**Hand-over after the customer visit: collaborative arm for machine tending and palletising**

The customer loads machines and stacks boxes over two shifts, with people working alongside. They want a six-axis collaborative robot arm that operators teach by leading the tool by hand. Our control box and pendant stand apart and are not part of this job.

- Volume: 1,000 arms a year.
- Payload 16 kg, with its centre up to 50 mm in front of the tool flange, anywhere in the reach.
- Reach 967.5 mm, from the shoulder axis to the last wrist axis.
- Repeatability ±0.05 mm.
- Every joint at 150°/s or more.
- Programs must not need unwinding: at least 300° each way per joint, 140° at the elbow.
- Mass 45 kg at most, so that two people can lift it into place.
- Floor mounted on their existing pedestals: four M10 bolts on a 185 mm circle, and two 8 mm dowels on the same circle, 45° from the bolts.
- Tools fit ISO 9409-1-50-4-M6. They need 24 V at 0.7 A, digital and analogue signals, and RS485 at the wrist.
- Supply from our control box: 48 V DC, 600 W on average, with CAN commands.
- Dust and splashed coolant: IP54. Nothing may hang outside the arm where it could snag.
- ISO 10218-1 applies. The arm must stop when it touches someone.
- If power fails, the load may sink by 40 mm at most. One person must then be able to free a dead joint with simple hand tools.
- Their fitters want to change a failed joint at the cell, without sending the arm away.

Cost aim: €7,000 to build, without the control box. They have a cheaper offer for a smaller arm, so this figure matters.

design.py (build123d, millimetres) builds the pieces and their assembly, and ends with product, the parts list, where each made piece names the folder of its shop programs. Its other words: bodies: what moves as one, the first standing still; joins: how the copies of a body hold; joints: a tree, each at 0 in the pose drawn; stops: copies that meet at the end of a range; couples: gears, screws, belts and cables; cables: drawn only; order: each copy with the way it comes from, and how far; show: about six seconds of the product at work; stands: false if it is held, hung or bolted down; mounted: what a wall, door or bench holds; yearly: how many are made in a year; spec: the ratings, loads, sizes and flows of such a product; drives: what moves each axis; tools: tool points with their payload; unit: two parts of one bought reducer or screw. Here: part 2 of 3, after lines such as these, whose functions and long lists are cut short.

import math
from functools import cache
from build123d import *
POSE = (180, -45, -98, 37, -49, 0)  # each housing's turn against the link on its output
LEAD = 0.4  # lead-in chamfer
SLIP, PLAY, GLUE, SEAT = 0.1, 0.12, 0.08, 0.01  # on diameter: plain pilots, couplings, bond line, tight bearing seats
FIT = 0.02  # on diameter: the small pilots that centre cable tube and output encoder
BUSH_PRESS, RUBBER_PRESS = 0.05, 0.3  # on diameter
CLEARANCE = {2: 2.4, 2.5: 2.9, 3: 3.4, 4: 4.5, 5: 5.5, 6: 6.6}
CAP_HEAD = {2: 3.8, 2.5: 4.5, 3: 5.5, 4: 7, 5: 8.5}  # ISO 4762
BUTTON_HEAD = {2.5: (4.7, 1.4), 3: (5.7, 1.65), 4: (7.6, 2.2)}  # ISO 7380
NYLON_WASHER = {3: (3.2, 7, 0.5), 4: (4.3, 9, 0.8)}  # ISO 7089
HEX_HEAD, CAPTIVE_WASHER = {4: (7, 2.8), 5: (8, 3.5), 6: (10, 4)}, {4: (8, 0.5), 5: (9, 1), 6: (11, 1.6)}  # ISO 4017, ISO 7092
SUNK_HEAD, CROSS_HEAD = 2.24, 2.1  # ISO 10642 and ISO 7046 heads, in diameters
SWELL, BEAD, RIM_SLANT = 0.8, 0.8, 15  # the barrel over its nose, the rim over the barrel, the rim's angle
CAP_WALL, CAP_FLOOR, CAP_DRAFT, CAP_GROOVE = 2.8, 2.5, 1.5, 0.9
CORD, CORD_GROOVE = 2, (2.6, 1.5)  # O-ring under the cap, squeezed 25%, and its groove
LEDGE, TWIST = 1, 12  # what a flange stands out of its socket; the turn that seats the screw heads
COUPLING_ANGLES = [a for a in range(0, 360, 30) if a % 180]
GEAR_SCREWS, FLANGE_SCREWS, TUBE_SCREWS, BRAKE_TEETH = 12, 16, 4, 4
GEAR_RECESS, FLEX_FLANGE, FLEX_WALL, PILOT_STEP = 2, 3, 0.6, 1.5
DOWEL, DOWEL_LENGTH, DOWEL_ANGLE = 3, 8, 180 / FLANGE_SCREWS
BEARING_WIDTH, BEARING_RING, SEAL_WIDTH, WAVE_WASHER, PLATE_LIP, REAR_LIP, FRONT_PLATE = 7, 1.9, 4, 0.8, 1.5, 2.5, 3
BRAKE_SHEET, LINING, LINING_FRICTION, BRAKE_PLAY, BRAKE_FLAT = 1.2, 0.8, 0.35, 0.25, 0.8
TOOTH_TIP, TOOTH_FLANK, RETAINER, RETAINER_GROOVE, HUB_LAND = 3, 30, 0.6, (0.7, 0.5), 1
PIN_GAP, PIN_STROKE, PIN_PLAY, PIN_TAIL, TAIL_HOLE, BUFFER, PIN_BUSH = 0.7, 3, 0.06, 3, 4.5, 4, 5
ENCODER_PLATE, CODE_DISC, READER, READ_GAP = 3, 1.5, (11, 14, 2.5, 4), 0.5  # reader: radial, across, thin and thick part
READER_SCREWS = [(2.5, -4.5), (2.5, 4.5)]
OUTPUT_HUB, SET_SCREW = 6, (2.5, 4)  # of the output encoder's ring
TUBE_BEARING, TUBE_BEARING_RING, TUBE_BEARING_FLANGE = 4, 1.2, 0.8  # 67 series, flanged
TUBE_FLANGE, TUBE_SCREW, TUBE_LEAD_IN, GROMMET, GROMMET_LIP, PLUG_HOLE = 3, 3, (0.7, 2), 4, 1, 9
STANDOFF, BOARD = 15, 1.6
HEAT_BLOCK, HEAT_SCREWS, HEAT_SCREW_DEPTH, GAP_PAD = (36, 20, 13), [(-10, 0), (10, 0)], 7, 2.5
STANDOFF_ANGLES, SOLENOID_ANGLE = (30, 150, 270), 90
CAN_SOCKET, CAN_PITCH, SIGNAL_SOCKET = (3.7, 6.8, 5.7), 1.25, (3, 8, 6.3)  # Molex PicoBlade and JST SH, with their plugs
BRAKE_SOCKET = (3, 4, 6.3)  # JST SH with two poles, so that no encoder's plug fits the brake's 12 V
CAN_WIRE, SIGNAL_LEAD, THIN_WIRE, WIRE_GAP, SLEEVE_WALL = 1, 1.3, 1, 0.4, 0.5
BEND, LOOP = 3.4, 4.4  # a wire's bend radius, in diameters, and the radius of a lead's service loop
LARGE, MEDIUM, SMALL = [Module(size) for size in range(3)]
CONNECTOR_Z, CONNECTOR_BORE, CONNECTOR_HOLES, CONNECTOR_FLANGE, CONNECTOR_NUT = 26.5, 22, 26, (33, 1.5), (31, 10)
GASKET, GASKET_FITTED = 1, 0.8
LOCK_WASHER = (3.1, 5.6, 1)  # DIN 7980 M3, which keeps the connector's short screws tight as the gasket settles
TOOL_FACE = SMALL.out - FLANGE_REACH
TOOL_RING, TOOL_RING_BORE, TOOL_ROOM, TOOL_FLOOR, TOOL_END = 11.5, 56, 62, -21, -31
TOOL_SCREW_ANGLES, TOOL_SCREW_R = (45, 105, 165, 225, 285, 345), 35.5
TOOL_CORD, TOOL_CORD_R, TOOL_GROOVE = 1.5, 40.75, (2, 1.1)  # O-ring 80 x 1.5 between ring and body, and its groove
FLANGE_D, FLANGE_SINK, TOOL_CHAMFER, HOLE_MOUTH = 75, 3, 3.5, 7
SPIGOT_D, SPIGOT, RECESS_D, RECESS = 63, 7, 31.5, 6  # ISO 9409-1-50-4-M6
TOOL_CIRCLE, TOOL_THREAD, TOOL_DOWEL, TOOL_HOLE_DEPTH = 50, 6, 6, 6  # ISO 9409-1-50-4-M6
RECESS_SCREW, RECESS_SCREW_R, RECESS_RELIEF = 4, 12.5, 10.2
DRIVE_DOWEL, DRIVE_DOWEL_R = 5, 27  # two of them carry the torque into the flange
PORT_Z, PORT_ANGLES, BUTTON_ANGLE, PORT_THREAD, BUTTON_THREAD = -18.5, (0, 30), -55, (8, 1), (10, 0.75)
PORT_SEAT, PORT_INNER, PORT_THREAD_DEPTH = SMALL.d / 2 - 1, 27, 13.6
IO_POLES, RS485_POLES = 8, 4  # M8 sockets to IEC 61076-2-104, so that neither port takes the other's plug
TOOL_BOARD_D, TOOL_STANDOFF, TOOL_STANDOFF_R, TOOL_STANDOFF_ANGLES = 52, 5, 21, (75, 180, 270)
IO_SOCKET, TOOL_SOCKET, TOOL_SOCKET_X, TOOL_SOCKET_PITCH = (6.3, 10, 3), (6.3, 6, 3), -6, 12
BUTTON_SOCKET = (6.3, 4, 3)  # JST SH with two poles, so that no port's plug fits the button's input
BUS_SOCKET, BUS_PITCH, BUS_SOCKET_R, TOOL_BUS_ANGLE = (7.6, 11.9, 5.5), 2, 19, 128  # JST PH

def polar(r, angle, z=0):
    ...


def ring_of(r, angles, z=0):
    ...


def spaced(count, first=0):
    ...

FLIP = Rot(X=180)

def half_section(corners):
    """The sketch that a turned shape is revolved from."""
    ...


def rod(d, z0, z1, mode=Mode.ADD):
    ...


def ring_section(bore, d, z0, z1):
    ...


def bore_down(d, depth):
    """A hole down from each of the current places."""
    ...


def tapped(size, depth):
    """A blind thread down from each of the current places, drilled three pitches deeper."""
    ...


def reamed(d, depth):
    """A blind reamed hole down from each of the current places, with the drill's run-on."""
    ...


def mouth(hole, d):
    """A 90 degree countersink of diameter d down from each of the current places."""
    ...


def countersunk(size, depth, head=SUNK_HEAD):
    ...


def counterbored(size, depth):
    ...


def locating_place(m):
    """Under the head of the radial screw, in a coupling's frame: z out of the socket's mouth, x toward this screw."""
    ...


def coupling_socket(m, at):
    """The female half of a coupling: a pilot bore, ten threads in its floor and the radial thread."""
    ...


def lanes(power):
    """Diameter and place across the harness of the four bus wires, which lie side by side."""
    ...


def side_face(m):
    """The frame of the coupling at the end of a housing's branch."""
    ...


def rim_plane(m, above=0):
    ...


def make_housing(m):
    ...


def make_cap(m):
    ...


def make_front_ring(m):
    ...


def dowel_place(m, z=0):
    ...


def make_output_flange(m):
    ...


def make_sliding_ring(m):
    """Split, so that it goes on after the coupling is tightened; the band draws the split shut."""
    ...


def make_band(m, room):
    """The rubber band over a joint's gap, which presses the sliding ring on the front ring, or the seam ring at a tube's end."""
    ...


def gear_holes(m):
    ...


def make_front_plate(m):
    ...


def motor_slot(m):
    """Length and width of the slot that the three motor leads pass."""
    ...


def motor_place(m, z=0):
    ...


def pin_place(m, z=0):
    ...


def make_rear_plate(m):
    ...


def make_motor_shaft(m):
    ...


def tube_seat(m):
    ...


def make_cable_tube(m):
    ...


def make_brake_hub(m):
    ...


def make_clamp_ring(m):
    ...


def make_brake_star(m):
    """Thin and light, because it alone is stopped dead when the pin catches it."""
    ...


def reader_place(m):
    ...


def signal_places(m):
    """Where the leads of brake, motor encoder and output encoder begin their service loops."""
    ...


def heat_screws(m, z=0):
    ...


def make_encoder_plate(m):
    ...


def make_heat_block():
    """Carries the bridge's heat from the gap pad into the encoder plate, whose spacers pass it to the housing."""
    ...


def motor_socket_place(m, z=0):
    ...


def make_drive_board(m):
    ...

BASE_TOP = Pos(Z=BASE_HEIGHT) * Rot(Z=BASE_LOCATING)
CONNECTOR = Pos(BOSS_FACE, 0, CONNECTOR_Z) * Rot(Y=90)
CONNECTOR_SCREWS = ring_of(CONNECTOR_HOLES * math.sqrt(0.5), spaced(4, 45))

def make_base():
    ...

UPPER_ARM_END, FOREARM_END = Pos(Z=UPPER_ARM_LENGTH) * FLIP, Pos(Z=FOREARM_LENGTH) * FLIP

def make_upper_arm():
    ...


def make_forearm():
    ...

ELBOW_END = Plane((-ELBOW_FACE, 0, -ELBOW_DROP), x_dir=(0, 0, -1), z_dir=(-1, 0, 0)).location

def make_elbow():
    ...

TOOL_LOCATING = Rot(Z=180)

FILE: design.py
TOOL_RING_PROFILE = [(TOOL_RING_BORE, -SMALL.pilot), (SMALL.pilot_d, -SMALL.pilot), (SMALL.pilot_d, 0, LEAD), (SMALL.d, 0, 0.2), (SMALL.d, -TOOL_RING, 0.2),
                     (TOOL_ROOM - SLIP, -TOOL_RING), (TOOL_ROOM - SLIP, -TOOL_RING - PILOT_STEP, LEAD), (TOOL_RING_BORE, -TOOL_RING - PILOT_STEP, LEAD)]
TOOL_BODY_PROFILE = [(0, TOOL_FLOOR), (TOOL_ROOM, TOOL_FLOOR), (TOOL_ROOM, -TOOL_RING, LEAD), (SMALL.d, -TOOL_RING, 0.2), (SMALL.d, TOOL_END, TOOL_CHAMFER),
                     (FLANGE_D, TOOL_END, LEAD), (FLANGE_D, TOOL_END + FLANGE_SINK), (0, TOOL_END + FLANGE_SINK)]
TOOL_FLANGE_PROFILE = [(0, TOOL_END + FLANGE_SINK), (FLANGE_D - SLIP, TOOL_END + FLANGE_SINK, LEAD), (FLANGE_D - SLIP, TOOL_FACE + SPIGOT, 0.8), (SPIGOT_D, TOOL_FACE + SPIGOT),
                       (SPIGOT_D, TOOL_FACE, 0.8), (RECESS_D, TOOL_FACE, LEAD), (RECESS_D, TOOL_FACE + RECESS), (0, TOOL_FACE + RECESS)]
DRIVE_DOWELS = ring_of(DRIVE_DOWEL_R, (90, 270), TOOL_END + FLANGE_SINK)
PORTS = [(angle, PORT_THREAD) for angle in PORT_ANGLES] + [(BUTTON_ANGLE, BUTTON_THREAD)]


def port_place(angle):
    return polar(PORT_SEAT, angle, PORT_Z) * Rot(Y=90)


@cache
def make_tool_ring():
    with BuildPart() as ring:
        revolve(half_section(TOOL_RING_PROFILE), Axis.Z)
        coupling_socket(SMALL, TOOL_LOCATING)
        with Locations([TOOL_LOCATING * p for p in ring_of(SMALL.coupling_d / 2, COUPLING_ANGLES, -SMALL.pilot)]):
            bore_down(SMALL.coupling_screw, TOOL_RING - SMALL.pilot)
        with Locations(ring_of(TOOL_SCREW_R, TOOL_SCREW_ANGLES, -SMALL.pilot)):
            counterbored(3, TOOL_RING - SMALL.pilot)
    return ring.part


@cache
def make_tool_body():
    with BuildPart() as body:
        revolve(half_section(TOOL_BODY_PROFILE), Axis.Z)
        width, depth = TOOL_GROOVE
        revolve(ring_section(2 * TOOL_CORD_R - width, 2 * TOOL_CORD_R + width, -TOOL_RING - depth, -TOOL_RING), Axis.Z, mode=Mode.SUBTRACT)
        with Locations(ring_of(TOOL_SCREW_R, TOOL_SCREW_ANGLES, -TOOL_RING)):
            tapped(3, 6)
        with Locations(ring_of(RECESS_SCREW_R, spaced(4, 45), TOOL_FLOOR)):
            bore_down(RECESS_SCREW, 10)
        with Locations(ring_of(TOOL_STANDOFF_R, TOOL_STANDOFF_ANGLES, TOOL_FLOOR)):
            bore_down(3, 10)
        with Locations([p * FLIP for p in DRIVE_DOWELS]):
            reamed(DRIVE_DOWEL, DOWEL_LENGTH / 2 + 0.3)
        for angle, (thread, pitch) in PORTS:
            with Locations(port_place(angle)):
                bore_down(thread, PORT_THREAD_DEPTH)
                bore_down(thread - pitch, PORT_SEAT - PORT_INNER)
                rod(thread + 3, 0, 2, Mode.SUBTRACT)
    return body.part


@cache
def make_tool_flange():
    with BuildPart() as flange:
        revolve(half_section(TOOL_FLANGE_PROFILE), Axis.Z)
        with Locations([p * FLIP for p in ring_of(TOOL_CIRCLE / 2, spaced(4, 45), TOOL_FACE)]):
            tapped(TOOL_THREAD, TOOL_HOLE_DEPTH)
            mouth(TOOL_THREAD, HOLE_MOUTH)
        with Locations(polar(TOOL_CIRCLE / 2, 0, TOOL_FACE) * FLIP):
            reamed(TOOL_DOWEL, TOOL_HOLE_DEPTH)
            mouth(TOOL_DOWEL, HOLE_MOUTH)
        with Locations([p * FLIP for p in ring_of(RECESS_SCREW_R, spaced(4, 45), TOOL_FACE + RECESS)]):
            rod(RECESS_RELIEF, 0, RECESS, Mode.SUBTRACT)
            countersunk(RECESS_SCREW, 10, CROSS_HEAD)
        with Locations(DRIVE_DOWELS):
            reamed(DRIVE_DOWEL + 0.02, DOWEL_LENGTH / 2 + 0.3)
    return flange.part


def tool_board_outline():
    with BuildSketch() as outline:
        Circle(TOOL_BOARD_D / 2)
    return outline.sketch


@cache
def make_tool_board():
    with BuildPart() as board:
        extrude(tool_board_outline(), BOARD)
        with Locations(ring_of(TOOL_STANDOFF_R, TOOL_STANDOFF_ANGLES)):
            Hole(1.6)
    return board.part


# ================================================================ bought pieces
@cache
def make_cap_screw(size, length):
    with BuildPart() as screw:
        revolve(half_section([(0, -length), (size, -length, 0.12 * size), (size, 0), (CAP_HEAD[size], 0), (CAP_HEAD[size], size, 0.1 * size), (0, size)]), Axis.Z)
        with BuildSketch(Plane.XY.offset(size)):
            RegularPolygon(0.4 * size, 6, major_radius=False)
        extrude(amount=-0.55 * size, mode=Mode.SUBTRACT)
    return screw.part


@cache
def make_button_screw(size, length):
    d, height = BUTTON_HEAD[size]
    with BuildPart() as screw:
        revolve(half_section([(0, -length), (size, -length, 0.12 * size), (size, 0), (d, 0), (d, 0.15 * height), (0.88 * d, 0.45 * height), (0.8 * size, height), (0, height)]), Axis.Z)
        with BuildSketch(Plane.XY.offset(height)):
            RegularPolygon(0.31 * size, 6, major_radius=False)
        extrude(amount=-0.6 * height, mode=Mode.SUBTRACT)
    return screw.part


@cache
def make_hex_screw(size, length):
    """With its captive washer; z = 0 under the washer."""
    (flats, height), (washer_d, washer) = HEX_HEAD[size], CAPTIVE_WASHER[size]
    with BuildPart() as screw:
        revolve(half_section([(0, washer - length), (size, washer - length, 0.12 * size), (size, 0), (washer_d, 0), (washer_d, washer), (0, washer)]), Axis.Z)
        with BuildSketch(Plane.XY.offset(washer)):
            RegularPolygon(flats / 2, 6, major_radius=False)
        extrude(amount=height)
    return screw.part


@cache
def make_sunk_screw(size, length):
    with BuildPart() as screw:
        revolve(half_section([(0, -length), (size, -length, 0.1 * size), (size, -size * (SUNK_HEAD - 1) / 2), (size * SUNK_HEAD, 0), (0, 0)]), Axis.Z)
        with BuildSketch():
            RegularPolygon(0.32 * size, 6, major_radius=False)
        extrude(amount=-0.45 * size, mode=Mode.SUBTRACT)
    return screw.part


@cache
def make_cross_screw(size, length):
    with BuildPart() as screw:
        revolve(half_section([(0, -length), (size, -length, 0.1 * size), (size, -size * (CROSS_HEAD - 1) / 2), (size * CROSS_HEAD, 0), (0, 0)]), Axis.Z)
        for turn in (45, 135):
            with BuildSketch(Plane(Rot(Z=turn) * Rot(X=90))):
                Polygon((-0.55 * size, 0), (-0.15 * size, -0.55 * size), (0.15 * size, -0.55 * size), (0.55 * size, 0), align=None)
            extrude(amount=0.11 * size, both=True, mode=Mode.SUBTRACT)
    return screw.part


@cache
def make_set_screw(size, length):
    with BuildPart() as screw:
        revolve(half_section([(0, -length), (size, -length, 0.2 * size), (size, 0), (0, 0)]), Axis.Z)
        with BuildSketch():
            RegularPolygon(0.26 * size, 6, major_radius=False)
        extrude(amount=-0.5 * length, mode=Mode.SUBTRACT)
    return screw.part


@cache
def make_dowel(d):
    with BuildPart() as pin:
        revolve(half_section([(0, 0), (d, 0, d / 10), (d, DOWEL_LENGTH, d / 10), (0, DOWEL_LENGTH)]), Axis.Z)
    return pin.part


def post_thread(size, length):
    return min(2 * size + 1, length - 1)


@cache
def make_post(size, length, stud):
    """A hexagon spacer with a stud below z = 0 and a thread in its top."""
    with BuildPart() as post:
        with BuildSketch():
            RegularPolygon(CAP_HEAD[size] / 2, 6, major_radius=False, rotation=30)
        extrude(amount=length)
        rod(size, -stud, 0)
        with Locations((0, 0, length)):
            bore_down(size, post_thread(size, length))
    return post.part


def post_sizes(m):
    """Thread, length and stud of the spacer under the encoder plate, and of the post that carries the cap."""
    return {"spacer": (m.post_screw, m.spacer, math.floor(m.rear_plate) + 2 * m.post_screw), "cap post": (m.post_screw, m.post, 2 * m.post_screw + 2)}


@cache
def make_plain_ring(bore, d, length):
    with BuildPart() as ring:
        revolve(ring_section(bore, d, 0, length), Axis.Z)
    return ring.part


def ball_track(m, play):
    d, middle = m.journal + 2 * BEARING_RING + play, BEARING_WIDTH / 2
    return [(d, 0), (d, middle - 1.5), (d + 3, middle), (d, middle + 1.5), (d, BEARING_WIDTH)]


@cache
def make_bearing_inner(m):
    with BuildPart() as ring:
        revolve(half_section([(m.journal, 0, 0.3), *ball_track(m, 0), (m.journal, BEARING_WIDTH, 0.3)]), Axis.Z)
    return ring.part


@cache
def make_bearing_outer(m):
    with BuildPart() as ring:
        revolve(half_section([(m.bearing_d, 0, 0.3), *ball_track(m, 0.06), (m.bearing_d, BEARING_WIDTH, 0.3)]), Axis.Z)
    return ring.part


def tube_ball_track(m, play):
    """As ball_track; z = 0 under the flange of the cable tube's bearing."""
    d, low, middle = m.tube_d + 2 * TUBE_BEARING_RING + play, TUBE_BEARING_FLANGE - TUBE_BEARING, TUBE_BEARING_FLANGE - TUBE_BEARING / 2
    return [(d, low), (d, middle - 0.8), (d + 1.6, middle), (d, middle + 0.8), (d, TUBE_BEARING_FLANGE)]


@cache
def make_tube_bearing_inner(m):
    with BuildPart() as ring:
        revolve(half_section([(m.tube_d, TUBE_BEARING_FLANGE - TUBE_BEARING, 0.2), *tube_ball_track(m, 0), (m.tube_d, TUBE_BEARING_FLANGE, 0.2)]), Axis.Z)
    return ring.part


@cache
def make_tube_bearing_outer(m):
    d = m.tube_bearing_d
    with BuildPart() as ring:
        revolve(half_section([(d, TUBE_BEARING_FLANGE - TUBE_BEARING, 0.2), *tube_ball_track(m, 0.06), (d + 1.5, TUBE_BEARING_FLANGE), (d + 1.5, 0), (d, 0)]), Axis.Z)
    return ring.part


def make_lining(m):
    return make_plain_ring(m.lining_bore, m.brake_d, LINING)


def make_brake_spring(m):
    return make_plain_ring(m.lining_bore, m.lining_bore + 2 * m.spring_wall, m.spring_fitted)


def make_retainer(m):
    bore = m.brake_sleeve - 2 * RETAINER_GROOVE[1]
    return make_plain_ring(bore, bore + 2 * m.spring_wall + 0.5, RETAINER)


def make_wave_washer(m):
    return make_plain_ring(m.bearing_d - 4, m.bearing_d - 0.2, WAVE_WASHER)


def make_rotor(m):
    return make_plain_ring(m.rotor_seat + GLUE, m.stator_bore - 1, m.stack)


@cache
def make_lip_seal(shaft, bore, width):
    """The lip faces the grease, at z = 0."""
    across = lambda share: shaft + share * (bore - shaft)
    with BuildPart() as seal:
        revolve(half_section([(shaft - 0.1, 0.1 * width), (across(0.3), 0.05 * width), (across(0.4), 0.65 * width), (across(0.7), 0.65 * width), (across(0.7), 0),
                              (bore + RUBBER_PRESS, 0), (bore + RUBBER_PRESS, width), (across(0.2), width), (shaft - 0.1, 0.25 * width)]), Axis.Z)
    return seal.part


@cache
def make_stator(m):
    """Twelve-slot stack with its coils; z = 0 under the stack."""
    with BuildPart() as stator:
        revolve(ring_section(m.stator_bore, m.stator_d, 0, m.stack), Axis.Z)
        revolve(ring_section(m.stator_bore + 4, m.stator_d - 5, -m.winding, m.stack + m.winding), Axis.Z)
        for z in (-m.winding / 2, m.stack + m.winding / 2):
            with Locations(ring_of(m.stator_d / 2, spaced(12, m.lead_angle + 15), z)):
                Box(m.stator_d - m.stator_bore, 1.5, m.winding, mode=Mode.SUBTRACT)
    return stator.part


def race(m, play):
    """The crossed rollers' vee between the two rings of the output bearing, from the front."""
    middle, d = (m.gear_length - FLEX_FLANGE) / 2, m.race_d + play
    return [(d, middle - 1.5), (d + 3, middle), (d, middle + 1.5)]


@cache
def make_output_bearing_outer(m):
    """This and the four pieces below are one gear unit; z = 0 on the outer ring's front face."""
    top = m.gear_length - FLEX_FLANGE
    with BuildPart() as ring:
        revolve(half_section([(m.race_d + 0.1, 0), *race(m, 0.1), (m.race_d + 0.1, top), (m.gear_d, top), (m.gear_d, 0)]), Axis.Z)
        gear_holes(m)
    return ring.part


@cache
def make_output_bearing_inner(m):
    top = m.gear_length - FLEX_FLANGE - 0.5
    with BuildPart() as ring:
        revolve(half_section([(m.race_d, 0.5), *race(m, 0), (m.race_d, top), (m.flex_d + 4, top), (m.flex_d + 4, 0.5)]), Axis.Z)
        with Locations([p * FLIP for p in ring_of(m.spline_circle / 2, spaced(FLANGE_SCREWS), 0.5)]):
            bore_down(m.gear_screw, 2.4 * m.gear_screw)
    return ring.part


@cache
def make_flexspline(m):
    front, back, inside = PILOT_STEP + 0.5 - m.spline_length, m.gear_length, m.flex_d - 2 * FLEX_WALL
    with BuildPart() as hat:
        revolve(half_section([(inside, front), (m.flex_d, front), (m.flex_d, back - 1 - FLEX_WALL), (m.race_d - 4, back - 1 - FLEX_WALL), (m.race_d - 4, back - FLEX_FLANGE),
                              (m.gear_d, back - FLEX_FLANGE), (m.gear_d, back, LEAD), (m.race_d - 4, back), (m.race_d - 4, back - 1), (inside, back - 1)]), Axis.Z)
        gear_holes(m)
    return hat.part


@cache
def make_circular_spline(m):
    front, step = -m.spline_length, PILOT_STEP + 0.2 - m.spline_length
    with BuildPart() as spline:
        revolve(half_section([(m.spline_pilot, front), (m.spline_d, front, LEAD), (m.spline_d, 0.5), (m.flex_d + 0.2, 0.5), (m.flex_d + 0.2, step), (m.spline_pilot, step)]), Axis.Z)
        with Locations(ring_of(m.spline_circle / 2, spaced(FLANGE_SCREWS))):
            Hole(CLEARANCE[m.gear_screw] / 2)
        with Locations(dowel_place(m, front) * FLIP):
            bore_down(DOWEL, DOWEL_LENGTH / 2)
    return spline.part


@cache
def make_wave_generator(m):
    front, d = m.shaft_start - m.gear_face, m.flex_d - 2 * FLEX_WALL - 0.1
    back = front + m.generator
    with BuildPart() as plug:
        revolve(half_section([(m.hub_seat, front), (d - 10, front), (d - 9, front + 1), (d - 4, front + 1), (d - 3, front), (d, front, 0.3), (d, back, 0.3),
                              (d - 3, back), (d - 4, back - 1), (d - 9, back - 1), (d - 10, back), (m.hub_seat, back, 0.3)]), Axis.Z)
    return plug.part


def plunger(m):
    """Diameter of the solenoid's plunger, and where it begins and ends over the encoder plate while the coil is on."""
    return m.pin_d + 2, 1, m.solenoid_length - 2 - PIN_STROKE


@cache
def make_solenoid(m):
    d, low, high = plunger(m)
    nose, guide, tail = -ENCODER_PLATE - 1, m.pin_d + PIN_PLAY, PIN_TAIL + 0.2
    with BuildPart() as solenoid:
        revolve(half_section([(guide, nose), (m.solenoid_thread, nose, 0.5), (m.solenoid_thread, 0), (m.solenoid_d, 0), (m.solenoid_d, m.solenoid_length, 0.8),
                              (tail, m.solenoid_length), (tail, high + PIN_STROKE), (d + 0.1, high + PIN_STROKE), (d + 0.1, low), (guide, low)]), Axis.Z)
    return solenoid.part


@cache
def make_brake_pin(m):
    """Its foot carries the buffer and runs in the rear plate; its tail stands through the drive board."""
    d, low, high = plunger(m)
    foot, shoulder, tail = (level - m.encoder_top for level in (m.sleeve_top - PILOT_STEP, m.star - PIN_GAP, m.board_top + 2))
    with BuildPart() as pin:
        revolve(half_section([(0, foot), (m.pin_foot, foot, LEAD), (m.pin_foot, shoulder), (m.pin_d, shoulder), (m.pin_d, low), (d, low), (d, high),
                              (PIN_TAIL, high), (PIN_TAIL, tail, LEAD), (0, tail)]), Axis.Z)
    return pin.part


@cache
def make_buffer(m):
    """Rubber bonded between two steel sleeves; z = 0 against the pin's shoulder."""
    bore, inner, outer = m.pin_foot - FIT, m.pin_d + 0.5, m.buffer_d - 1.6
    with BuildPart() as buffer:
        revolve(half_section([(bore, -BUFFER), (m.buffer_d, -BUFFER), (m.buffer_d, 0), (outer, 0), (outer, -0.3), (inner, -0.3), (inner, 0), (bore, 0, 0.2)]), Axis.Z)
    return buffer.part


@cache
def make_pin_bush(m):
    with BuildPart() as bush:
        revolve(half_section([(m.pin_foot + PIN_PLAY, -PIN_BUSH), (m.pin_bush_d + BUSH_PRESS, -PIN_BUSH, 0.3), (m.pin_bush_d + BUSH_PRESS, 0), (m.pin_foot + PIN_PLAY, 0, 0.3)]), Axis.Z)
    return bush.part


@cache
def make_motor_disc(m):
    """A magnetic ring on its hub, which rests on the brake's hub; z = 0 on the face that the reader sees."""
    bore = m.hub_seat + m.press + GLUE
    with BuildPart() as disc:
        revolve(half_section([(bore, 0), (m.disc_d, 0), (m.disc_d, -CODE_DISC), (bore + 4, -CODE_DISC), (bore + 4, -m.disc_hub), (bore, -m.disc_hub)]), Axis.Z)
    return disc.part


def set_screw_place(m, z=0):
    return Pos(m.tube_d / 2 + SET_SCREW[1], 0, z + (CODE_DISC + OUTPUT_HUB) / 2) * Rot(Y=90)


@cache
def make_output_disc(m):
    """Its hub rests on the inner ring of the tube's bearing, which sets the reading gap; z = 0 on the face that the reader sees."""
    bore, nose, hub, foot = m.tube_d + FIT, m.tube_d + 2 * TUBE_BEARING_RING - 0.2, m.tube_d + 2 * SET_SCREW[1], m.encoder_top + TUBE_BEARING_FLANGE - m.output_disc
    with BuildPart() as disc:
        revolve(half_section([(bore, foot, 0.2), (nose, foot), (nose, 0), (m.disc_d, 0), (m.disc_d, CODE_DISC), (hub, CODE_DISC), (hub, OUTPUT_HUB), (bore, OUTPUT_HUB)]), Axis.Z)
        with Locations(set_screw_place(m)):
            bore_down(SET_SCREW[0], SET_SCREW[1] + 1)
    return disc.part


@cache
def make_reader(hole):
    length, width, thin, thick = READER
    with BuildPart() as reader:
        Box(length, width, thin, align=(Align.CENTER, Align.CENTER, Align.MIN))
        Box(length / 2, width, thick, align=(Align.MIN, Align.CENTER, Align.MIN))
        with Locations(READER_SCREWS):
            Hole(hole / 2)
    return reader.part


@cache
def make_grommet(m, power):
    """Slit, with a hole that grips each wire. One sits in the drive board and one in the cable tube's front end, and the wires twist between them."""
    seat, lip = m.tube_bore + RUBBER_PRESS, m.tube_bore + 3
    with BuildPart() as grommet:
        revolve(half_section([(0, -GROMMET), (seat, -GROMMET, 0.3), (seat, 0), (lip, 0), (lip, GROMMET_LIP, 0.4), (0, GROMMET_LIP)]), Axis.Z)
        for d, y in lanes(power):
            with Locations((0, y)):
                Hole(d / 2)
    return grommet.part


@cache
def make_gap_pad():
    with BuildPart() as pad:
        Box(*HEAT_BLOCK[:2], GAP_PAD, align=(Align.CENTER, Align.CENTER, Align.MIN))
    return pad.part


@cache
def make_tool_cord():
    with BuildPart() as cord:
        Torus(TOOL_CORD_R, TOOL_CORD / 2)
    return cord.part


@cache
def make_plate_grommet():
    """A slit grommet that is closed round the motor encoder's lead once its plug is through; z = 0 on the plate's top."""
    seat, bore = PLUG_HOLE + RUBBER_PRESS, PLUG_HOLE - 3
    with BuildPart() as grommet:
        revolve(half_section([(bore, -ENCODER_PLATE - 0.5, 0.3), (seat, -ENCODER_PLATE - 0.5, 0.3), (seat, 0), (PLUG_HOLE + 2, 0), (PLUG_HOLE + 2, 1, 0.3), (bore, 1, 0.3)]), Axis.Z)
    return grommet.part


@cache
def make_sleeve(m):
    """Flattened sleeving that takes the motor leads through the rear plate; z = 0 on the stator sleeve's top."""
    length, width = motor_slot(m)
    with BuildPart() as sleeve:
        with BuildSketch(Plane.XY.offset(-PILOT_STEP)):
            SlotOverall(length + RUBBER_PRESS, width + RUBBER_PRESS, rotation=90)
            SlotOverall(length - 2 * SLEEVE_WALL, width - 2 * SLEEVE_WALL, rotation=90, mode=Mode.SUBTRACT)
        extrude(amount=m.rear_plate + 2 * PILOT_STEP)
    return sleeve.part


@cache
def make_cord(m):
    """The O-ring as it lies in the cap's slanted groove; z = 0 in the cord's middle."""
    a, b = m.cord_r / math.cos(math.radians(RIM_SLANT)), m.cord_r
    with BuildPart() as cord:
        with BuildLine() as path:
            EllipticalCenterArc((0, 0), a, b, start_angle=0, arc_size=360)
        with BuildSketch(Plane.XZ):
            with Locations((a, 0)):
                Circle(CORD / 2)
        sweep(path=path.line, is_frenet=True)
    return cord.part


@cache
def make_socket(size, pitch=0, poles=1):
    """A board socket with its keyed plug in it, and a mouth for each wire."""
    with BuildPart() as socket:
        Box(*size, align=(Align.CENTER, Align.CENTER, Align.MIN))
        with Locations((size[0] / 2, 0, size[2])):
            Box(1.6, size[1] / 3, size[2], mode=Mode.SUBTRACT)
        if pitch:
            with Locations((0, 0, size[2])), GridLocations(0, pitch, 1, poles):
                bore_down(0.7 * pitch, 1)
    return socket.part


@cache
def make_motor_socket(m):
    """It lies on the board, with its keyed plug in it; the leads enter from +x."""
    length, width, height = m.motor_socket
    with BuildPart() as socket:
        Box(length, width, height, align=(Align.CENTER, Align.CENTER, Align.MIN))
        with Locations((length / 2, 0, height)):
            Box(length, width / 3, 1.6, mode=Mode.SUBTRACT)
        with Locations(Pos(length / 2, 0, height / 2) * Rot(Y=90)), GridLocations(0, m.motor_pitch, 1, 3):
            bore_down(m.motor_wire + 0.3, 1)
    return socket.part


@cache
def make_terminal(m):
    """Two screws on top; the wires enter from +x."""
    length, _, height = m.terminal
    with BuildPart() as terminal:
        Box(*m.terminal, align=(Align.CENTER, Align.CENTER, Align.MIN))
        for opening in (Pos(0, 0, height), Pos(length / 2, 0, m.terminal_entry) * Rot(Y=90)):
            with Locations(opening), GridLocations(0, m.terminal_pitch, 1, 2):
                bore_down(0.7 * m.terminal_pitch, 1)
    return terminal.part


def connector_outline():
    with BuildSketch() as outline:
        RectangleRounded(CONNECTOR_FLANGE[0], CONNECTOR_FLANGE[0], 3.5)
        with Locations(CONNECTOR_SCREWS):
            Circle(CLEARANCE[3] / 2, mode=Mode.SUBTRACT)
    return outline.sketch


@cache
def make_gasket():
    with BuildPart() as gasket:
        extrude(connector_outline(), GASKET)
        Hole(CONNECTOR_BORE / 2)
    return gasket.part


@cache
def make_connector():
    """Flanged round receptacle with its knurled cap."""
    nut, nut_length = CONNECTOR_NUT
    with BuildPart() as connector:
        extrude(connector_outline(), CONNECTOR_FLANGE[1])
        revolve(half_section([(0, -15), (CONNECTOR_BORE - 0.3, -15, 0.8), (CONNECTOR_BORE - 0.3, 0.5), (24, 0.5), (24, 6), (nut, 6, 0.5), (nut, 6 + nut_length, 2), (0, 6 + nut_length)]), Axis.Z)
        with Locations(ring_of(nut / 2 + 0.3, spaced(24))):
            rod(2, 5, 13, Mode.SUBTRACT)
    return connector.part


@cache
def make_port(thread, poles):
    """A panel socket that is screwed into the tool body's wall."""
    with BuildPart() as port:
        revolve(half_section([(0, -11), (thread, -11, 0.5), (thread, 0), (thread + 2.5, 0), (thread + 2.5, 2.5, 0.5), (thread - 1.5, 2.5), (thread - 1.5, 1), (0, 1)]), Axis.Z)
        with Locations(ring_of(1.9, spaced(poles), 1)):
            bore_down(0.8, 3)
    return port.part

@cache
def make_button(thread):
    with BuildPart() as button:
        revolve(half_section([(0, -11), (thread, -11, 0.5), (thread, 0), (thread + 2.5, 0), (thread + 2.5, 1.2), (thread - 1, 2.2), (thread - 2, 2.2),
                              (thread - 2, 1.5), (thread - 2.6, 1.5), (thread - 2.6, 2.2), (0, 2.2)]), Axis.Z)
    return button.part


# ================================================================ where everything stands
class Joint:
    """A module in the arm: the frames of its housing and of its output, and the links that these belong to."""

    def __init__(j, name, m, case, case_link, output_link):
        j.name, j.m, j.case = name, m, case
        j.output = case * Rot(Z=-POSE[int(name[1]) - 1])
        j.side, j.coupling = case * side_face(m), j.output * Pos(Z=-m.out)
        j.link = {"case": case_link, "output": output_link, "rotor": f"{name} rotor", "star": f"{name} brake star", "pin": f"{name} brake pin"}


def by_output(m, coupling, turn):
    return coupling * Pos(Z=m.out) * Rot(Z=turn)


def by_branch(m, coupling):
    return coupling * side_face(m).inverse()


J1 = Joint("J1", LARGE, by_output(LARGE, BASE_TOP, POSE[0]), "shoulder", "base")
J2 = Joint("J2", LARGE, by_output(LARGE, J1.side, POSE[1]), "upper arm", "shoulder")
J3 = Joint("J3", MEDIUM, by_branch(MEDIUM, J2.side * UPPER_ARM_END), "upper arm", "forearm")
ELBOW = J3.coupling
J4 = Joint("J4", SMALL, by_branch(SMALL, ELBOW * ELBOW_END * FOREARM_END), "forearm", "wrist 1")
J5 = Joint("J5", SMALL, by_branch(SMALL, J4.coupling), "wrist 1", "wrist 2")
J6 = Joint("J6", SMALL, by_branch(SMALL, J5.coupling), "wrist 2", "tool")
TOOL = J6.coupling * TOOL_LOCATING.inverse()
JOINTS = (J1, J2, J3, J4, J5, J6)

# each socket with ten coupling screws: its size, its frame, its link, and whether a tube's end sits in it
SOCKETS = {"base": (LARGE, BASE_TOP, "base", False), "J1": (LARGE, J1.side, "shoulder", False), "J2": (LARGE, J2.side, "upper arm", True),
           "J3": (MEDIUM, J3.side, "upper arm", True), "elbow": (MEDIUM, ELBOW, "forearm", False), "elbow end": (SMALL, ELBOW * ELBOW_END, "forearm", True),
           "J4": (SMALL, J4.side, "forearm", True), "J5": (SMALL, J5.side, "wrist 1", False), "J6": (SMALL, J6.side, "wrist 2", False), "tool": (SMALL, J6.coupling, "tool", False)}


def board_sockets(m):
    """Places of a drive board's sockets; the first of a pair faces the branch, the second takes the wires from the cable tube."""
    brake, *encoders = [Pos(Z=m.board) * p * Pos(X=k * LOOP) * FLIP for p, k in zip(signal_places(m), (1, -2, 1))]
    return {"power terminal": [Pos(*p, m.board_top) for p in m.terminal_places],
            "CAN socket": [Pos(x, m.can_y, m.board_top) for x in (m.can_r, -m.can_r)],
            "motor socket": [motor_socket_place(m, m.board_top)],
            "Brake socket": [brake], "Signal socket": encoders}


def module_layout(m):
    """What carries each kind of piece in a module, and its places there. Kinds with a capital are the same in all sizes."""
    z = lambda *levels: [Pos(Z=level) for level in levels]
    down = lambda places: [p * FLIP for p in places]
    posts = lambda level: ring_of(m.post_r, m.post_angles, level)
    standoffs = lambda level: ring_of(m.standoff_r, STANDOFF_ANGLES, level)
    heat_blocks = lambda level: [Pos(*p, level) for p in m.heat_blocks]
    solenoid = [pin_place(m, m.encoder_top)]
    return {
        "case": {
            "housing": z(0), "cap": z(0), "cap O-ring": [rim_plane(m, CORD_GROOVE[1] / 2).location],
            "front ring": z(m.gear_face), "output bearing outer ring": z(m.gear_face), "flexspline": z(m.gear_face),
            "gear screw": down(ring_of(m.gear_circle / 2, m.gear_angles, m.gear_screw + 0.5 - m.nose - m.front_ring)),
            "front plate": z(m.gear_seat), "shaft seal": z(m.gear_seat + PLATE_LIP), "stator": z(m.stack_bottom),
            "bearing outer ring": z(m.front_bearing, m.rear_bearing), "wave washer": z(m.front_bearing - WAVE_WASHER), "rear plate": z(m.sleeve_top),
            "spacer": posts(m.plate_top), "encoder plate": z(m.encoder_plate), "tube bearing outer ring": z(m.encoder_top),
            "solenoid": solenoid, "pin bush": [pin_place(m, m.plate_top)], "grommet": z(m.board_top),
            "Heat block": heat_blocks(m.encoder_top), "Heat block screw": down(heat_screws(m, m.encoder_plate)),
            "Gap pad": heat_blocks((m.encoder_top + HEAT_BLOCK[2] + m.board - GAP_PAD) / 2),
            "lead sleeve": [motor_place(m, m.sleeve_top)], "Plate grommet": [Pos(Z=m.encoder_top) * signal_places(m)[1]],
            "cap post": posts(m.encoder_top), "drive board": z(m.board),
            "cap washer": posts(m.post_top + CAP_FLOOR), "cap screw": posts(m.post_top + CAP_FLOOR + NYLON_WASHER[m.post_screw][2]),
            "Motor encoder reader": down([Pos(Z=m.encoder_plate) * reader_place(m)]), "Output encoder reader": [Pos(Z=m.encoder_top) * reader_place(m)],
            "Reader screw": [Pos(Z=m.encoder_top + READER[3]) * reader_place(m) * Pos(*p) for p in READER_SCREWS],
            "Board standoff": standoffs(m.encoder_top), "Board screw": standoffs(m.board_top), **board_sockets(m)},
        "rotor": {
            "motor shaft": z(m.shaft_start), "tube seal": z(m.shaft_start + LEAD),
            "rotor": z(m.stack_bottom), "wave generator": z(m.gear_face), "bearing inner ring": z(m.front_bearing, m.rear_bearing),
            "brake hub": z(m.brake_bottom), "brake lining": z(m.star + BRAKE_SHEET, m.star - LINING), "brake clamp ring": z(m.clamp_ring),
            "brake spring": z(m.retainer + RETAINER), "brake retaining ring": z(m.retainer), "motor encoder disc": z(m.shaft_end)},
        "star": {"brake star": z(m.star)},
        "output": {
            "output bearing inner ring": z(m.gear_face), "circular spline": z(m.gear_face), "output flange": z(-m.out),
            "flange screw": down(ring_of(m.spline_circle / 2, spaced(FLANGE_SCREWS), m.flange_face + m.gear_screw + 0.5)),
            "Flange dowel": [dowel_place(m, m.spline_face - DOWEL_LENGTH / 2)],
            "sliding ring": z(m.band - m.out), "band": z(-m.out), "cable tube": z(tube_seat(m)),
            "Tube screw": down(ring_of(m.tube_circle / 2, spaced(TUBE_SCREWS), tube_seat(m) - TUBE_FLANGE)),
            "grommet": down(z(tube_seat(m) - TUBE_FLANGE)), "tube bearing inner ring": z(m.encoder_top),
            "output encoder disc": z(m.output_disc), "Encoder set screw": [set_screw_place(m, m.output_disc)]},
        "pin": {"brake pin": solenoid, "brake buffer": [pin_place(m, m.star - PIN_GAP)]}}


PLACES, LINKS, COPIES = {}, {link: [] for link in ("base", "shoulder", "upper arm", "forearm", "wrist 1", "wrist 2", "tool")}, {}


def fit(owner, kind, link, places, m=None):
    """Notes the places of a piece's copies, the link that they move with, and their names for the order of assembly."""
    piece = kind if kind[0].isupper() else f"{m.name} {kind}"
    if (owner, kind) == ("J6", "grommet"):  # round the tool's thin lead
        piece = "Tool grommet"
    for place in places:
        PLACES.setdefault(piece, []).append(place)
        copy = f"{piece}-{len(PLACES[piece])}"
        LINKS.setdefault(link, []).append(copy)
        COPIES.setdefault((owner, kind), []).append(copy)


for joint in JOINTS:
    for carrier, kinds in module_layout(joint.m).items():
        for kind, places in kinds.items():
            fit(joint.name, kind, joint.link[carrier], [(joint.output if carrier == "output" else joint.case) * p for p in places], joint.m)
for owner, (size, frame, link, tube) in SOCKETS.items():
    fit(owner, "coupling screw", link, [frame * p for p in ring_of(size.coupling_d / 2, COUPLING_ANGLES, LEDGE)], size)
    fit(owner, "locating screw", link, [frame * locating_place(size)], size)
    fit(owner, "seam ring", link, [frame] * tube, size)

TOOL_BOARD_Z = TOOL_FLOOR + TOOL_STANDOFF
TOOL_BUS = polar(BUS_SOCKET_R, TOOL_BUS_ANGLE, TOOL_BOARD_Z + BOARD)
TOOL_SOCKETS = [Pos(TOOL_SOCKET_X, k * TOOL_SOCKET_PITCH, TOOL_BOARD_Z) * FLIP for k in (0, 1, -1)]  # far from their ports, so that the board can be tilted up to plug them
fit("arm", "Base", "base", [Location()])
fit("arm", "Connector gasket", "base", [CONNECTOR * Pos(Z=(GASKET_FITTED - GASKET) / 2)])
fit("arm", "Base connector", "base", [CONNECTOR * Pos(Z=GASKET_FITTED)])
for kind, level in (("Connector lock washer", 0), ("Connector screw", LOCK_WASHER[2])):
    fit("arm", kind, "base", [CONNECTOR * Pos(Z=GASKET_FITTED + CONNECTOR_FLANGE[1] + level) * p for p in CONNECTOR_SCREWS])
fit("arm", "Upper arm", "upper arm", [J2.side])
fit("arm", "Elbow", "forearm", [ELBOW])
fit("arm", "Forearm", "forearm", [ELBOW * ELBOW_END])
for kind, places in {
        "Tool ring": [Location()], "Tool body": [Location()], "Tool flange": [Location()], "Tool board": [Pos(Z=TOOL_BOARD_Z)],
        "Tool O-ring": [Pos(Z=-TOOL_RING - TOOL_GROOVE[1] / 2)],
        "Tool ring screw": ring_of(TOOL_SCREW_R, TOOL_SCREW_ANGLES, -SMALL.pilot - 3.5), "Drive dowel": [p * Pos(Z=-DOWEL_LENGTH / 2) for p in DRIVE_DOWELS],
        "Tool flange screw": [p * FLIP for p in ring_of(RECESS_SCREW_R, spaced(4, 45), TOOL_FACE + RECESS)],
        "Tool standoff": ring_of(TOOL_STANDOFF_R, TOOL_STANDOFF_ANGLES, TOOL_FLOOR), "Tool board screw": ring_of(TOOL_STANDOFF_R, TOOL_STANDOFF_ANGLES, TOOL_BOARD_Z + BOARD),
        "Tool port": [port_place(PORT_ANGLES[0])], "Tool RS485 port": [port_place(PORT_ANGLES[1])], "Guiding button": [port_place(BUTTON_ANGLE)],
        "Tool IO socket": TOOL_SOCKETS[:1], "Tool board socket": TOOL_SOCKETS[1:2], "Tool button socket": TOOL_SOCKETS[2:], "Tool bus socket": [TOOL_BUS]}.items():
    fit("tool", kind, "tool", [TOOL * p for p in places])


if __name__ == "__main__":
    assembly = Compound(children=[
        *[place * make_base() for place in PLACES["Base"]],  # Base
        *[place * make_gasket() for place in PLACES["Connector gasket"]],  # Connector gasket
        *[place * make_connector() for place in PLACES["Base connector"]],  # Base connector
        *[place * make_plain_ring(*LOCK_WASHER) for place in PLACES["Connector lock washer"]],  # Connector lock washer
        *[place * make_button_screw(3, 8) for place in PLACES["Connector screw"]],  # Connector screw
        *[place * make_upper_arm() for place in PLACES["Upper arm"]],  # Upper arm
        *[place * make_elbow() for place in PLACES["Elbow"]],  # Elbow
        *[place * make_forearm() for place in PLACES["Forearm"]],  # Forearm
        *[place * make_housing(LARGE) for place in PLACES["Large housing"]],  # Large housing
        *[place * make_cap(LARGE) for place in PLACES["Large cap"]],  # Large cap
        *[place * make_cord(LARGE) for place in PLACES["Large cap O-ring"]],  # Large cap O-ring
        *[place * make_plain_ring(*NYLON_WASHER[LARGE.post_screw]) for place in PLACES["Large cap washer"]],  # Large cap washer
        *[place * make_button_screw(LARGE.post_screw, 8) for place in PLACES["Large cap screw"]],  # Large cap screw
        *[place * make_front_ring(LARGE) for place in PLACES["Large front ring"]],  # Large front ring
        *[place * make_output_flange(LARGE) for place in PLACES["Large output flange"]],  # Large output flange
        *[place * make_sliding_ring(LARGE) for place in PLACES["Large sliding ring"]],  # Large sliding ring
        *[place * make_band(LARGE, LARGE.band) for place in PLACES["Large band"]],  # Large band
        *[place * make_band(LARGE, LARGE.seam) for place in PLACES["Large seam ring"]],  # Large seam ring
        *[place * make_output_bearing_outer(LARGE) for place in PLACES["Large output bearing outer ring"]],  # Large output bearing outer ring
        *[place * make_output_bearing_inner(LARGE) for place in PLACES["Large output bearing inner ring"]],  # Large output bearing inner ring
        *[place * make_flexspline(LARGE) for place in PLACES["Large flexspline"]],  # Large flexspline
        *[place * make_circular_spline(LARGE) for place in PLACES["Large circular spline"]],  # Large circular spline
        *[place * make_wave_generator(LARGE) for place in PLACES["Large wave generator"]],  # Large wave generator
        *[place * make_cap_screw(LARGE.gear_screw, LARGE.gear_screw_length) for place in PLACES["Large gear screw"]],  # Large gear screw
        *[place * make_cap_screw(LARGE.gear_screw, LARGE.flange_screw_length) for place in PLACES["Large flange screw"]],  # Large flange screw
        *[place * make_front_plate(LARGE) for place in PLACES["Large front plate"]],  # Large front plate
        *[place * make_rear_plate(LARGE) for place in PLACES["Large rear plate"]],  # Large rear plate
        *[place * make_lip_seal(LARGE.journal, LARGE.seal_d, SEAL_WIDTH) for place in PLACES["Large shaft seal"]],  # Large shaft seal
        *[place * make_lip_seal(LARGE.tube_d, LARGE.tube_seal_d, LARGE.tube_seal) for place in PLACES["Large tube seal"]],  # Large tube seal
        *[place * make_bearing_outer(LARGE) for place in PLACES["Large bearing outer ring"]],  # Large bearing outer ring
        *[place * make_bearing_inner(LARGE) for place in PLACES["Large bearing inner ring"]],  # Large bearing inner ring
        *[place * make_wave_washer(LARGE) for place in PLACES["Large wave washer"]],  # Large wave washer
        *[place * make_stator(LARGE) for place in PLACES["Large stator"]],  # Large stator
        *[place * make_rotor(LARGE) for place in PLACES["Large rotor"]],  # Large rotor
        *[place * make_motor_shaft(LARGE) for place in PLACES["Large motor shaft"]],  # Large motor shaft
        *[place * make_cable_tube(LARGE) for place in PLACES["Large cable tube"]],  # Large cable tube
        *[place * make_grommet(LARGE, LARGE.tube_wire) for place in PLACES["Large grommet"]],  # Large grommet
        *[place * make_tube_bearing_outer(LARGE) for place in PLACES["Large tube bearing outer ring"]],  # Large tube bearing outer ring
        *[place * make_tube_bearing_inner(LARGE) for place in PLACES["Large tube bearing inner ring"]],  # Large tube bearing inner ring
        *[place * make_sleeve(LARGE) for place in PLACES["Large lead sleeve"]],  # Large lead sleeve
        *[place * make_brake_hub(LARGE) for place in PLACES["Large brake hub"]],  # Large brake hub
        *[place * make_clamp_ring(LARGE) for place in PLACES["Large brake clamp ring"]],  # Large brake clamp ring
        *[place * make_brake_star(LARGE) for place in PLACES["Large brake star"]],  # Large brake star
        *[place * make_lining(LARGE) for place in PLACES["Large brake lining"]],  # Large brake lining
        *[place * make_brake_spring(LARGE) for place in PLACES["Large brake spring"]],  # Large brake spring
        *[place * make_retainer(LARGE) for place in PLACES["Large brake retaining ring"]],  # Large brake retaining ring
        *[place * make_solenoid(LARGE) for place in PLACES["Large solenoid"]],  # Large solenoid
        *[place * make_brake_pin(LARGE) for place in PLACES["Large brake pin"]],  # Large brake pin
        *[place * make_buffer(LARGE) for place in PLACES["Large brake buffer"]],  # Large brake buffer
        *[place * make_pin_bush(LARGE) for place in PLACES["Large pin bush"]],  # Large pin bush
        *[place * make_encoder_plate(LARGE) for place in PLACES["Large encoder plate"]],  # Large encoder plate
        *[place * make_motor_disc(LARGE) for place in PLACES["Large motor encoder disc"]],  # Large motor encoder disc
        *[place * make_output_disc(LARGE) for place in PLACES["Large output encoder disc"]],  # Large output encoder disc
        *[place * make_post(*post_sizes(LARGE)["spacer"]) for place in PLACES["Large spacer"]],  # Large spacer
        *[place * make_post(*post_sizes(LARGE)["cap post"]) for place in PLACES["Large cap post"]],  # Large cap post
        *[place * make_drive_board(LARGE) for place in PLACES["Large drive board"]],  # Large drive board
        *[place * make_terminal(LARGE) for place in PLACES["Large power terminal"]],  # Large power terminal
        *[place * make_motor_socket(LARGE) for place in PLACES["Large motor socket"]],  # Large motor socket
        *[place * make_hex_screw(LARGE.coupling_screw, LARGE.coupling_length) for place in PLACES["Large coupling screw"]],  # Large coupling screw
        *[place * make_button_screw(LARGE.locating_screw, LARGE.locating_length) for place in PLACES["Large locating screw"]],  # Large locating screw
        *[place * make_housing(MEDIUM) for place in PLACES["Medium housing"]],  # Medium housing
        *[place * make_cap(MEDIUM) for place in PLACES["Medium cap"]],  # Medium cap
        *[place * make_cord(MEDIUM) for place in PLACES["Medium cap O-ring"]],  # Medium cap O-ring
        *[place * make_plain_ring(*NYLON_WASHER[MEDIUM.post_screw]) for place in PLACES["Medium cap washer"]],  # Medium cap washer
        *[place * make_button_screw(MEDIUM.post_screw, 8) for place in PLACES["Medium cap screw"]],  # Medium cap screw
        *[place * make_front_ring(MEDIUM) for place in PLACES["Medium front ring"]],  # Medium front ring
        *[place * make_output_flange(MEDIUM) for place in PLACES["Medium output flange"]],  # Medium output flange
        *[place * make_sliding_ring(MEDIUM) for place in PLACES["Medium sliding ring"]],  # Medium sliding ring
        *[place * make_band(MEDIUM, MEDIUM.band) for place in PLACES["Medium band"]],  # Medium band
        *[place * make_band(MEDIUM, MEDIUM.seam) for place in PLACES["Medium seam ring"]],  # Medium seam ring
        *[place * make_output_bearing_outer(MEDIUM) for place in PLACES["Medium output bearing outer ring"]],  # Medium output bearing outer ring
        *[place * make_output_bearing_inner(MEDIUM) for place in PLACES["Medium output bearing inner ring"]],  # Medium output bearing inner ring
        *[place * make_flexspline(MEDIUM) for place in PLACES["Medium flexspline"]],  # Medium flexspline
        *[place * make_circular_spline(MEDIUM) for place in PLACES["Medium circular spline"]],  # Medium circular spline
        *[place * make_wave_generator(MEDIUM) for place in PLACES["Medium wave generator"]],  # Medium wave generator
        *[place * make_cap_screw(MEDIUM.gear_screw, MEDIUM.gear_screw_length) for place in PLACES["Medium gear screw"]],  # Medium gear screw
        *[place * make_cap_screw(MEDIUM.gear_screw, MEDIUM.flange_screw_length) for place in PLACES["Medium flange screw"]],  # Medium flange screw
        *[place * make_front_plate(MEDIUM) for place in PLACES["Medium front plate"]],  # Medium front plate
        *[place * make_rear_plate(MEDIUM) for place in PLACES["Medium rear plate"]],  # Medium rear plate
        *[place * make_lip_seal(MEDIUM.journal, MEDIUM.seal_d, SEAL_WIDTH) for place in PLACES["Medium shaft seal"]],  # Medium shaft seal
        *[place * make_lip_seal(MEDIUM.tube_d, MEDIUM.tube_seal_d, MEDIUM.tube_seal) for place in PLACES["Medium tube seal"]],  # Medium tube seal
        *[place * make_bearing_outer(MEDIUM) for place in PLACES["Medium bearing outer ring"]],  # Medium bearing outer ring
        *[place * make_bearing_inner(MEDIUM) for place in PLACES["Medium bearing inner ring"]],  # Medium bearing inner ring
        *[place * make_wave_washer(MEDIUM) for place in PLACES["Medium wave washer"]],  # Medium wave washer
        *[place * make_stator(MEDIUM) for place in PLACES["Medium stator"]],  # Medium stator
        *[place * make_rotor(MEDIUM) for place in PLACES["Medium rotor"]],  # Medium rotor
        *[place * make_motor_shaft(MEDIUM) for place in PLACES["Medium motor shaft"]],  # Medium motor shaft
        *[place * make_cable_tube(MEDIUM) for place in PLACES["Medium cable tube"]],  # Medium cable tube
        *[place * make_grommet(MEDIUM, MEDIUM.tube_wire) for place in PLACES["Medium grommet"]],  # Medium grommet
        *[place * make_tube_bearing_outer(MEDIUM) for place in PLACES["Medium tube bearing outer ring"]],  # Medium tube bearing outer ring
        *[place * make_tube_bearing_inner(MEDIUM) for place in PLACES["Medium tube bearing inner ring"]],  # Medium tube bearing inner ring
        *[place * make_sleeve(MEDIUM) for place in PLACES["Medium lead sleeve"]],  # Medium lead sleeve
        *[place * make_brake_hub(MEDIUM) for place in PLACES["Medium brake hub"]],  # Medium brake hub
        *[place * make_clamp_ring(MEDIUM) for place in PLACES["Medium brake clamp ring"]],  # Medium brake clamp ring
        *[place * make_brake_star(MEDIUM) for place in PLACES["Medium brake star"]],  # Medium brake star
        *[place * make_lining(MEDIUM) for place in PLACES["Medium brake lining"]],  # Medium brake lining
        *[place * make_brake_spring(MEDIUM) for place in PLACES["Medium brake spring"]],  # Medium brake spring
        *[place * make_retainer(MEDIUM) for place in PLACES["Medium brake retaining ring"]],  # Medium brake retaining ring
        *[place * make_solenoid(MEDIUM) for place in PLACES["Medium solenoid"]],  # Medium solenoid
        *[place * make_brake_pin(MEDIUM) for place in PLACES["Medium brake pin"]],  # Medium brake pin
        *[place * make_buffer(MEDIUM) for place in PLACES["Medium brake buffer"]],  # Medium brake buffer
        *[place * make_pin_bush(MEDIUM) for place in PLACES["Medium pin bush"]],  # Medium pin bush
        *[place * make_encoder_plate(MEDIUM) for place in PLACES["Medium encoder plate"]],  # Medium encoder plate
        *[place * make_motor_disc(MEDIUM) for place in PLACES["Medium motor encoder disc"]],  # Medium motor encoder disc
        *[place * make_output_disc(MEDIUM) for place in PLACES["Medium output encoder disc"]],  # Medium output encoder disc
        *[place * make_post(*post_sizes(MEDIUM)["spacer"]) for place in PLACES["Medium spacer"]],  # Medium spacer
        *[place * make_post(*post_sizes(MEDIUM)["cap post"]) for place in PLACES["Medium cap post"]],  # Medium cap post
        *[place * make_drive_board(MEDIUM) for place in PLACES["Medium drive board"]],  # Medium drive board
        *[place * make_terminal(MEDIUM) for place in PLACES["Medium power terminal"]],  # Medium power terminal
        *[place * make_motor_socket(MEDIUM) for place in PLACES["Medium motor socket"]],  # Medium motor socket
        *[place * make_hex_screw(MEDIUM.coupling_screw, MEDIUM.coupling_length) for place in PLACES["Medium coupling screw"]],  # Medium coupling screw
        *[place * make_button_screw(MEDIUM.locating_screw, MEDIUM.locating_length) for place in PLACES["Medium locating screw"]],  # Medium locating screw
        *[place * make_housing(SMALL) for place in PLACES["Small housing"]],  # Small housing
        *[place * make_cap(SMALL) for place in PLACES["Small cap"]],  # Small cap
        *[place * make_cord(SMALL) for place in PLACES["Small cap O-ring"]],  # Small cap O-ring
        *[place * make_plain_ring(*NYLON_WASHER[SMALL.post_screw]) for place in PLACES["Small cap washer"]],  # Small cap washer
        *[place * make_button_screw(SMALL.post_screw, 8) for place in PLACES["Small cap screw"]],  # Small cap screw
        *[place * make_front_ring(SMALL) for place in PLACES["Small front ring"]],  # Small front ring
        *[place * make_output_flange(SMALL) for place in PLACES["Small output flange"]],  # Small output flange
        *[place * make_sliding_ring(SMALL) for place in PLACES["Small sliding ring"]],  # Small sliding ring
        *[place * make_band(SMALL, SMALL.band) for place in PLACES["Small band"]],  # Small band
        *[place * make_band(SMALL, SMALL.seam) for place in PLACES["Small seam ring"]],  # Small seam ring
        *[place * make_output_bearing_outer(SMALL) for place in PLACES["Small output bearing outer ring"]],  # Small output bearing outer ring
        *[place * make_output_bearing_inner(SMALL) for place in PLACES["Small output bearing inner ring"]],  # Small output bearing inner ring
        *[place * make_flexspline(SMALL) for place in PLACES["Small flexspline"]],  # Small flexspline
        *[place * make_circular_spline(SMALL) for place in PLACES["Small circular spline"]],  # Small circular spline
        *[place * make_wave_generator(SMALL) for place in PLACES["Small wave generator"]],  # Small wave generator
        *[place * make_cap_screw(SMALL.gear_screw, SMALL.gear_screw_length) for place in PLACES["Small gear screw"]],  # Small gear screw
        *[place * make_cap_screw(SMALL.gear_screw, SMALL.flange_screw_length) for place in PLACES["Small flange screw"]],  # Small flange screw
        *[place * make_front_plate(SMALL) for place in PLACES["Small front plate"]],  # Small front plate
        *[place * make_rear_plate(SMALL) for place in PLACES["Small rear plate"]],  # Small rear plate
        *[place * make_lip_seal(SMALL.journal, SMALL.seal_d, SEAL_WIDTH) for place in PLACES["Small shaft seal"]],  # Small shaft seal
        *[place * make_lip_seal(SMALL.tube_d, SMALL.tube_seal_d, SMALL.tube_seal) for place in PLACES["Small tube seal"]],  # Small tube seal
        *[place * make_bearing_outer(SMALL) for place in PLACES["Small bearing outer ring"]],  # Small bearing outer ring
        *[place * make_bearing_inner(SMALL) for place in PLACES["Small bearing inner ring"]],  # Small bearing inner ring
        *[place * make_wave_washer(SMALL) for place in PLACES["Small wave washer"]],  # Small wave washer
        *[place * make_stator(SMALL) for place in PLACES["Small stator"]],  # Small stator
        *[place * make_rotor(SMALL) for place in PLACES["Small rotor"]],  # Small rotor
        *[place * make_motor_shaft(SMALL) for place in PLACES["Small motor shaft"]],  # Small motor shaft
        *[place * make_cable_tube(SMALL) for place in PLACES["Small cable tube"]],  # Small cable tube
        *[place * make_grommet(SMALL, SMALL.tube_wire) for place in PLACES["Small grommet"]],  # Small grommet
        *[place * make_tube_bearing_outer(SMALL) for place in PLACES["Small tube bearing outer ring"]],  # Small tube bearing outer ring
        *[place * make_tube_bearing_inner(SMALL) for place in PLACES["Small tube bearing inner ring"]],  # Small tube bearing inner ring
        *[place * make_sleeve(SMALL) for place in PLACES["Small lead sleeve"]],  # Small lead sleeve
        *[place * make_brake_hub(SMALL) for place in PLACES["Small brake hub"]],  # Small brake hub
        *[place * make_clamp_ring(SMALL) for place in PLACES["Small brake clamp ring"]],  # Small brake clamp ring
        *[place * make_brake_star(SMALL) for place in PLACES["Small brake star"]],  # Small brake star
        *[place * make_lining(SMALL) for place in PLACES["Small brake lining"]],  # Small brake lining
        *[place * make_brake_spring(SMALL) for place in PLACES["Small brake spring"]],  # Small brake spring
        *[place * make_retainer(SMALL) for place in PLACES["Small brake retaining ring"]],  # Small brake retaining ring
        *[place * make_solenoid(SMALL) for place in PLACES["Small solenoid"]],  # Small solenoid
        *[place * make_brake_pin(SMALL) for place in PLACES["Small brake pin"]],  # Small brake pin
        *[place * make_buffer(SMALL) for place in PLACES["Small brake buffer"]],  # Small brake buffer
        *[place * make_pin_bush(SMALL) for place in PLACES["Small pin bush"]],  # Small pin bush
        *[place * make_encoder_plate(SMALL) for place in PLACES["Small encoder plate"]],  # Small encoder plate
        *[place * make_motor_disc(SMALL) for place in PLACES["Small motor encoder disc"]],  # Small motor encoder disc
        *[place * make_output_disc(SMALL) for place in PLACES["Small output encoder disc"]],  # Small output encoder disc
        *[place * make_post(*post_sizes(SMALL)["spacer"]) for place in PLACES["Small spacer"]],  # Small spacer
        *[place * make_post(*post_sizes(SMALL)["cap post"]) for place in PLACES["Small cap post"]],  # Small cap post
        *[place * make_drive_board(SMALL) for place in PLACES["Small drive board"]],  # Small drive board
        *[place * make_terminal(SMALL) for place in PLACES["Small power terminal"]],  # Small power terminal
        *[place * make_motor_socket(SMALL) for place in PLACES["Small motor socket"]],  # Small motor socket
        *[place * make_hex_screw(SMALL.coupling_screw, SMALL.coupling_length) for place in PLACES["Small coupling screw"]],  # Small coupling screw
        *[place * make_button_screw(SMALL.locating_screw, SMALL.locating_length) for place in PLACES["Small locating screw"]],  # Small locating screw
        *[place * make_dowel(DOWEL) for place in PLACES["Flange dowel"]],  # Flange dowel
        *[place * make_sunk_screw(TUBE_SCREW, 8) for place in PLACES["Tube screw"]],  # Tube screw
        *[place * make_reader(2) for place in PLACES["Motor encoder reader"]],  # Motor encoder reader
        *[place * make_reader(CLEARANCE[2]) for place in PLACES["Output encoder reader"]],  # Output encoder reader
        *[place * make_cap_screw(2, 10) for place in PLACES["Reader screw"]],  # Reader screw
        *[place * make_set_screw(*SET_SCREW) for place in PLACES["Encoder set screw"]],  # Encoder set screw
        *[place * make_plate_grommet() for place in PLACES["Plate grommet"]],  # Plate grommet
        *[place * make_grommet(SMALL, CAN_WIRE) for place in PLACES["Tool grommet"]],  # Tool grommet
        *[place * make_heat_block() for place in PLACES["Heat block"]],  # Heat block
        *[place * make_button_screw(3, 8) for place in PLACES["Heat block screw"]],  # Heat block screw
        *[place * make_gap_pad() for place in PLACES["Gap pad"]],  # Gap pad
        *[place * make_post(3, STANDOFF, 6) for place in PLACES["Board standoff"]],  # Board standoff
        *[place * make_button_screw(3, 6) for place in PLACES["Board screw"]],  # Board screw
        *[place * make_socket(CAN_SOCKET, CAN_PITCH, 4) for place in PLACES["CAN socket"]],  # CAN socket
        *[place * make_socket(BRAKE_SOCKET) for place in PLACES["Brake socket"]],  # Brake socket
        *[place * make_socket(SIGNAL_SOCKET) for place in PLACES["Signal socket"]],  # Signal socket
        *[place * make_tool_ring() for place in PLACES["Tool ring"]],  # Tool ring
        *[place * make_tool_body() for place in PLACES["Tool body"]],  # Tool body
        *[place * make_tool_cord() for place in PLACES["Tool O-ring"]],  # Tool O-ring
        *[place * make_tool_flange() for place in PLACES["Tool flange"]],  # Tool flange
        *[place * make_tool_board() for place in PLACES["Tool board"]],  # Tool board
        *[place * make_dowel(DRIVE_DOWEL) for place in PLACES["Drive dowel"]],  # Drive dowel
        *[place * make_socket(IO_SOCKET) for place in PLACES["Tool IO socket"]],  # Tool IO socket
        *[place * make_cap_screw(3, 8) for place in PLACES["Tool ring screw"]],  # Tool ring screw
        *[place * make_cross_screw(RECESS_SCREW, 12) for place in PLACES["Tool flange screw"]],  # Tool flange screw
        *[place * make_post(3, TOOL_STANDOFF, 6) for place in PLACES["Tool standoff"]],  # Tool standoff
        *[place * make_button_screw(3, 5) for place in PLACES["Tool board screw"]],  # Tool board screw
        *[place * make_port(PORT_THREAD[0], IO_POLES) for place in PLACES["Tool port"]],  # Tool port
        *[place * make_port(PORT_THREAD[0], RS485_POLES) for place in PLACES["Tool RS485 port"]],  # Tool RS485 port
        *[place * make_button(BUTTON_THREAD[0]) for place in PLACES["Guiding button"]],  # Guiding button
        *[place * make_socket(TOOL_SOCKET) for place in PLACES["Tool board socket"]],  # Tool board socket
        *[place * make_socket(BUTTON_SOCKET) for place in PLACES["Tool button socket"]],  # Tool button socket
        *[place * make_socket(BUS_SOCKET) for place in PLACES["Tool bus socket"]],  # Tool bus socket
    ])
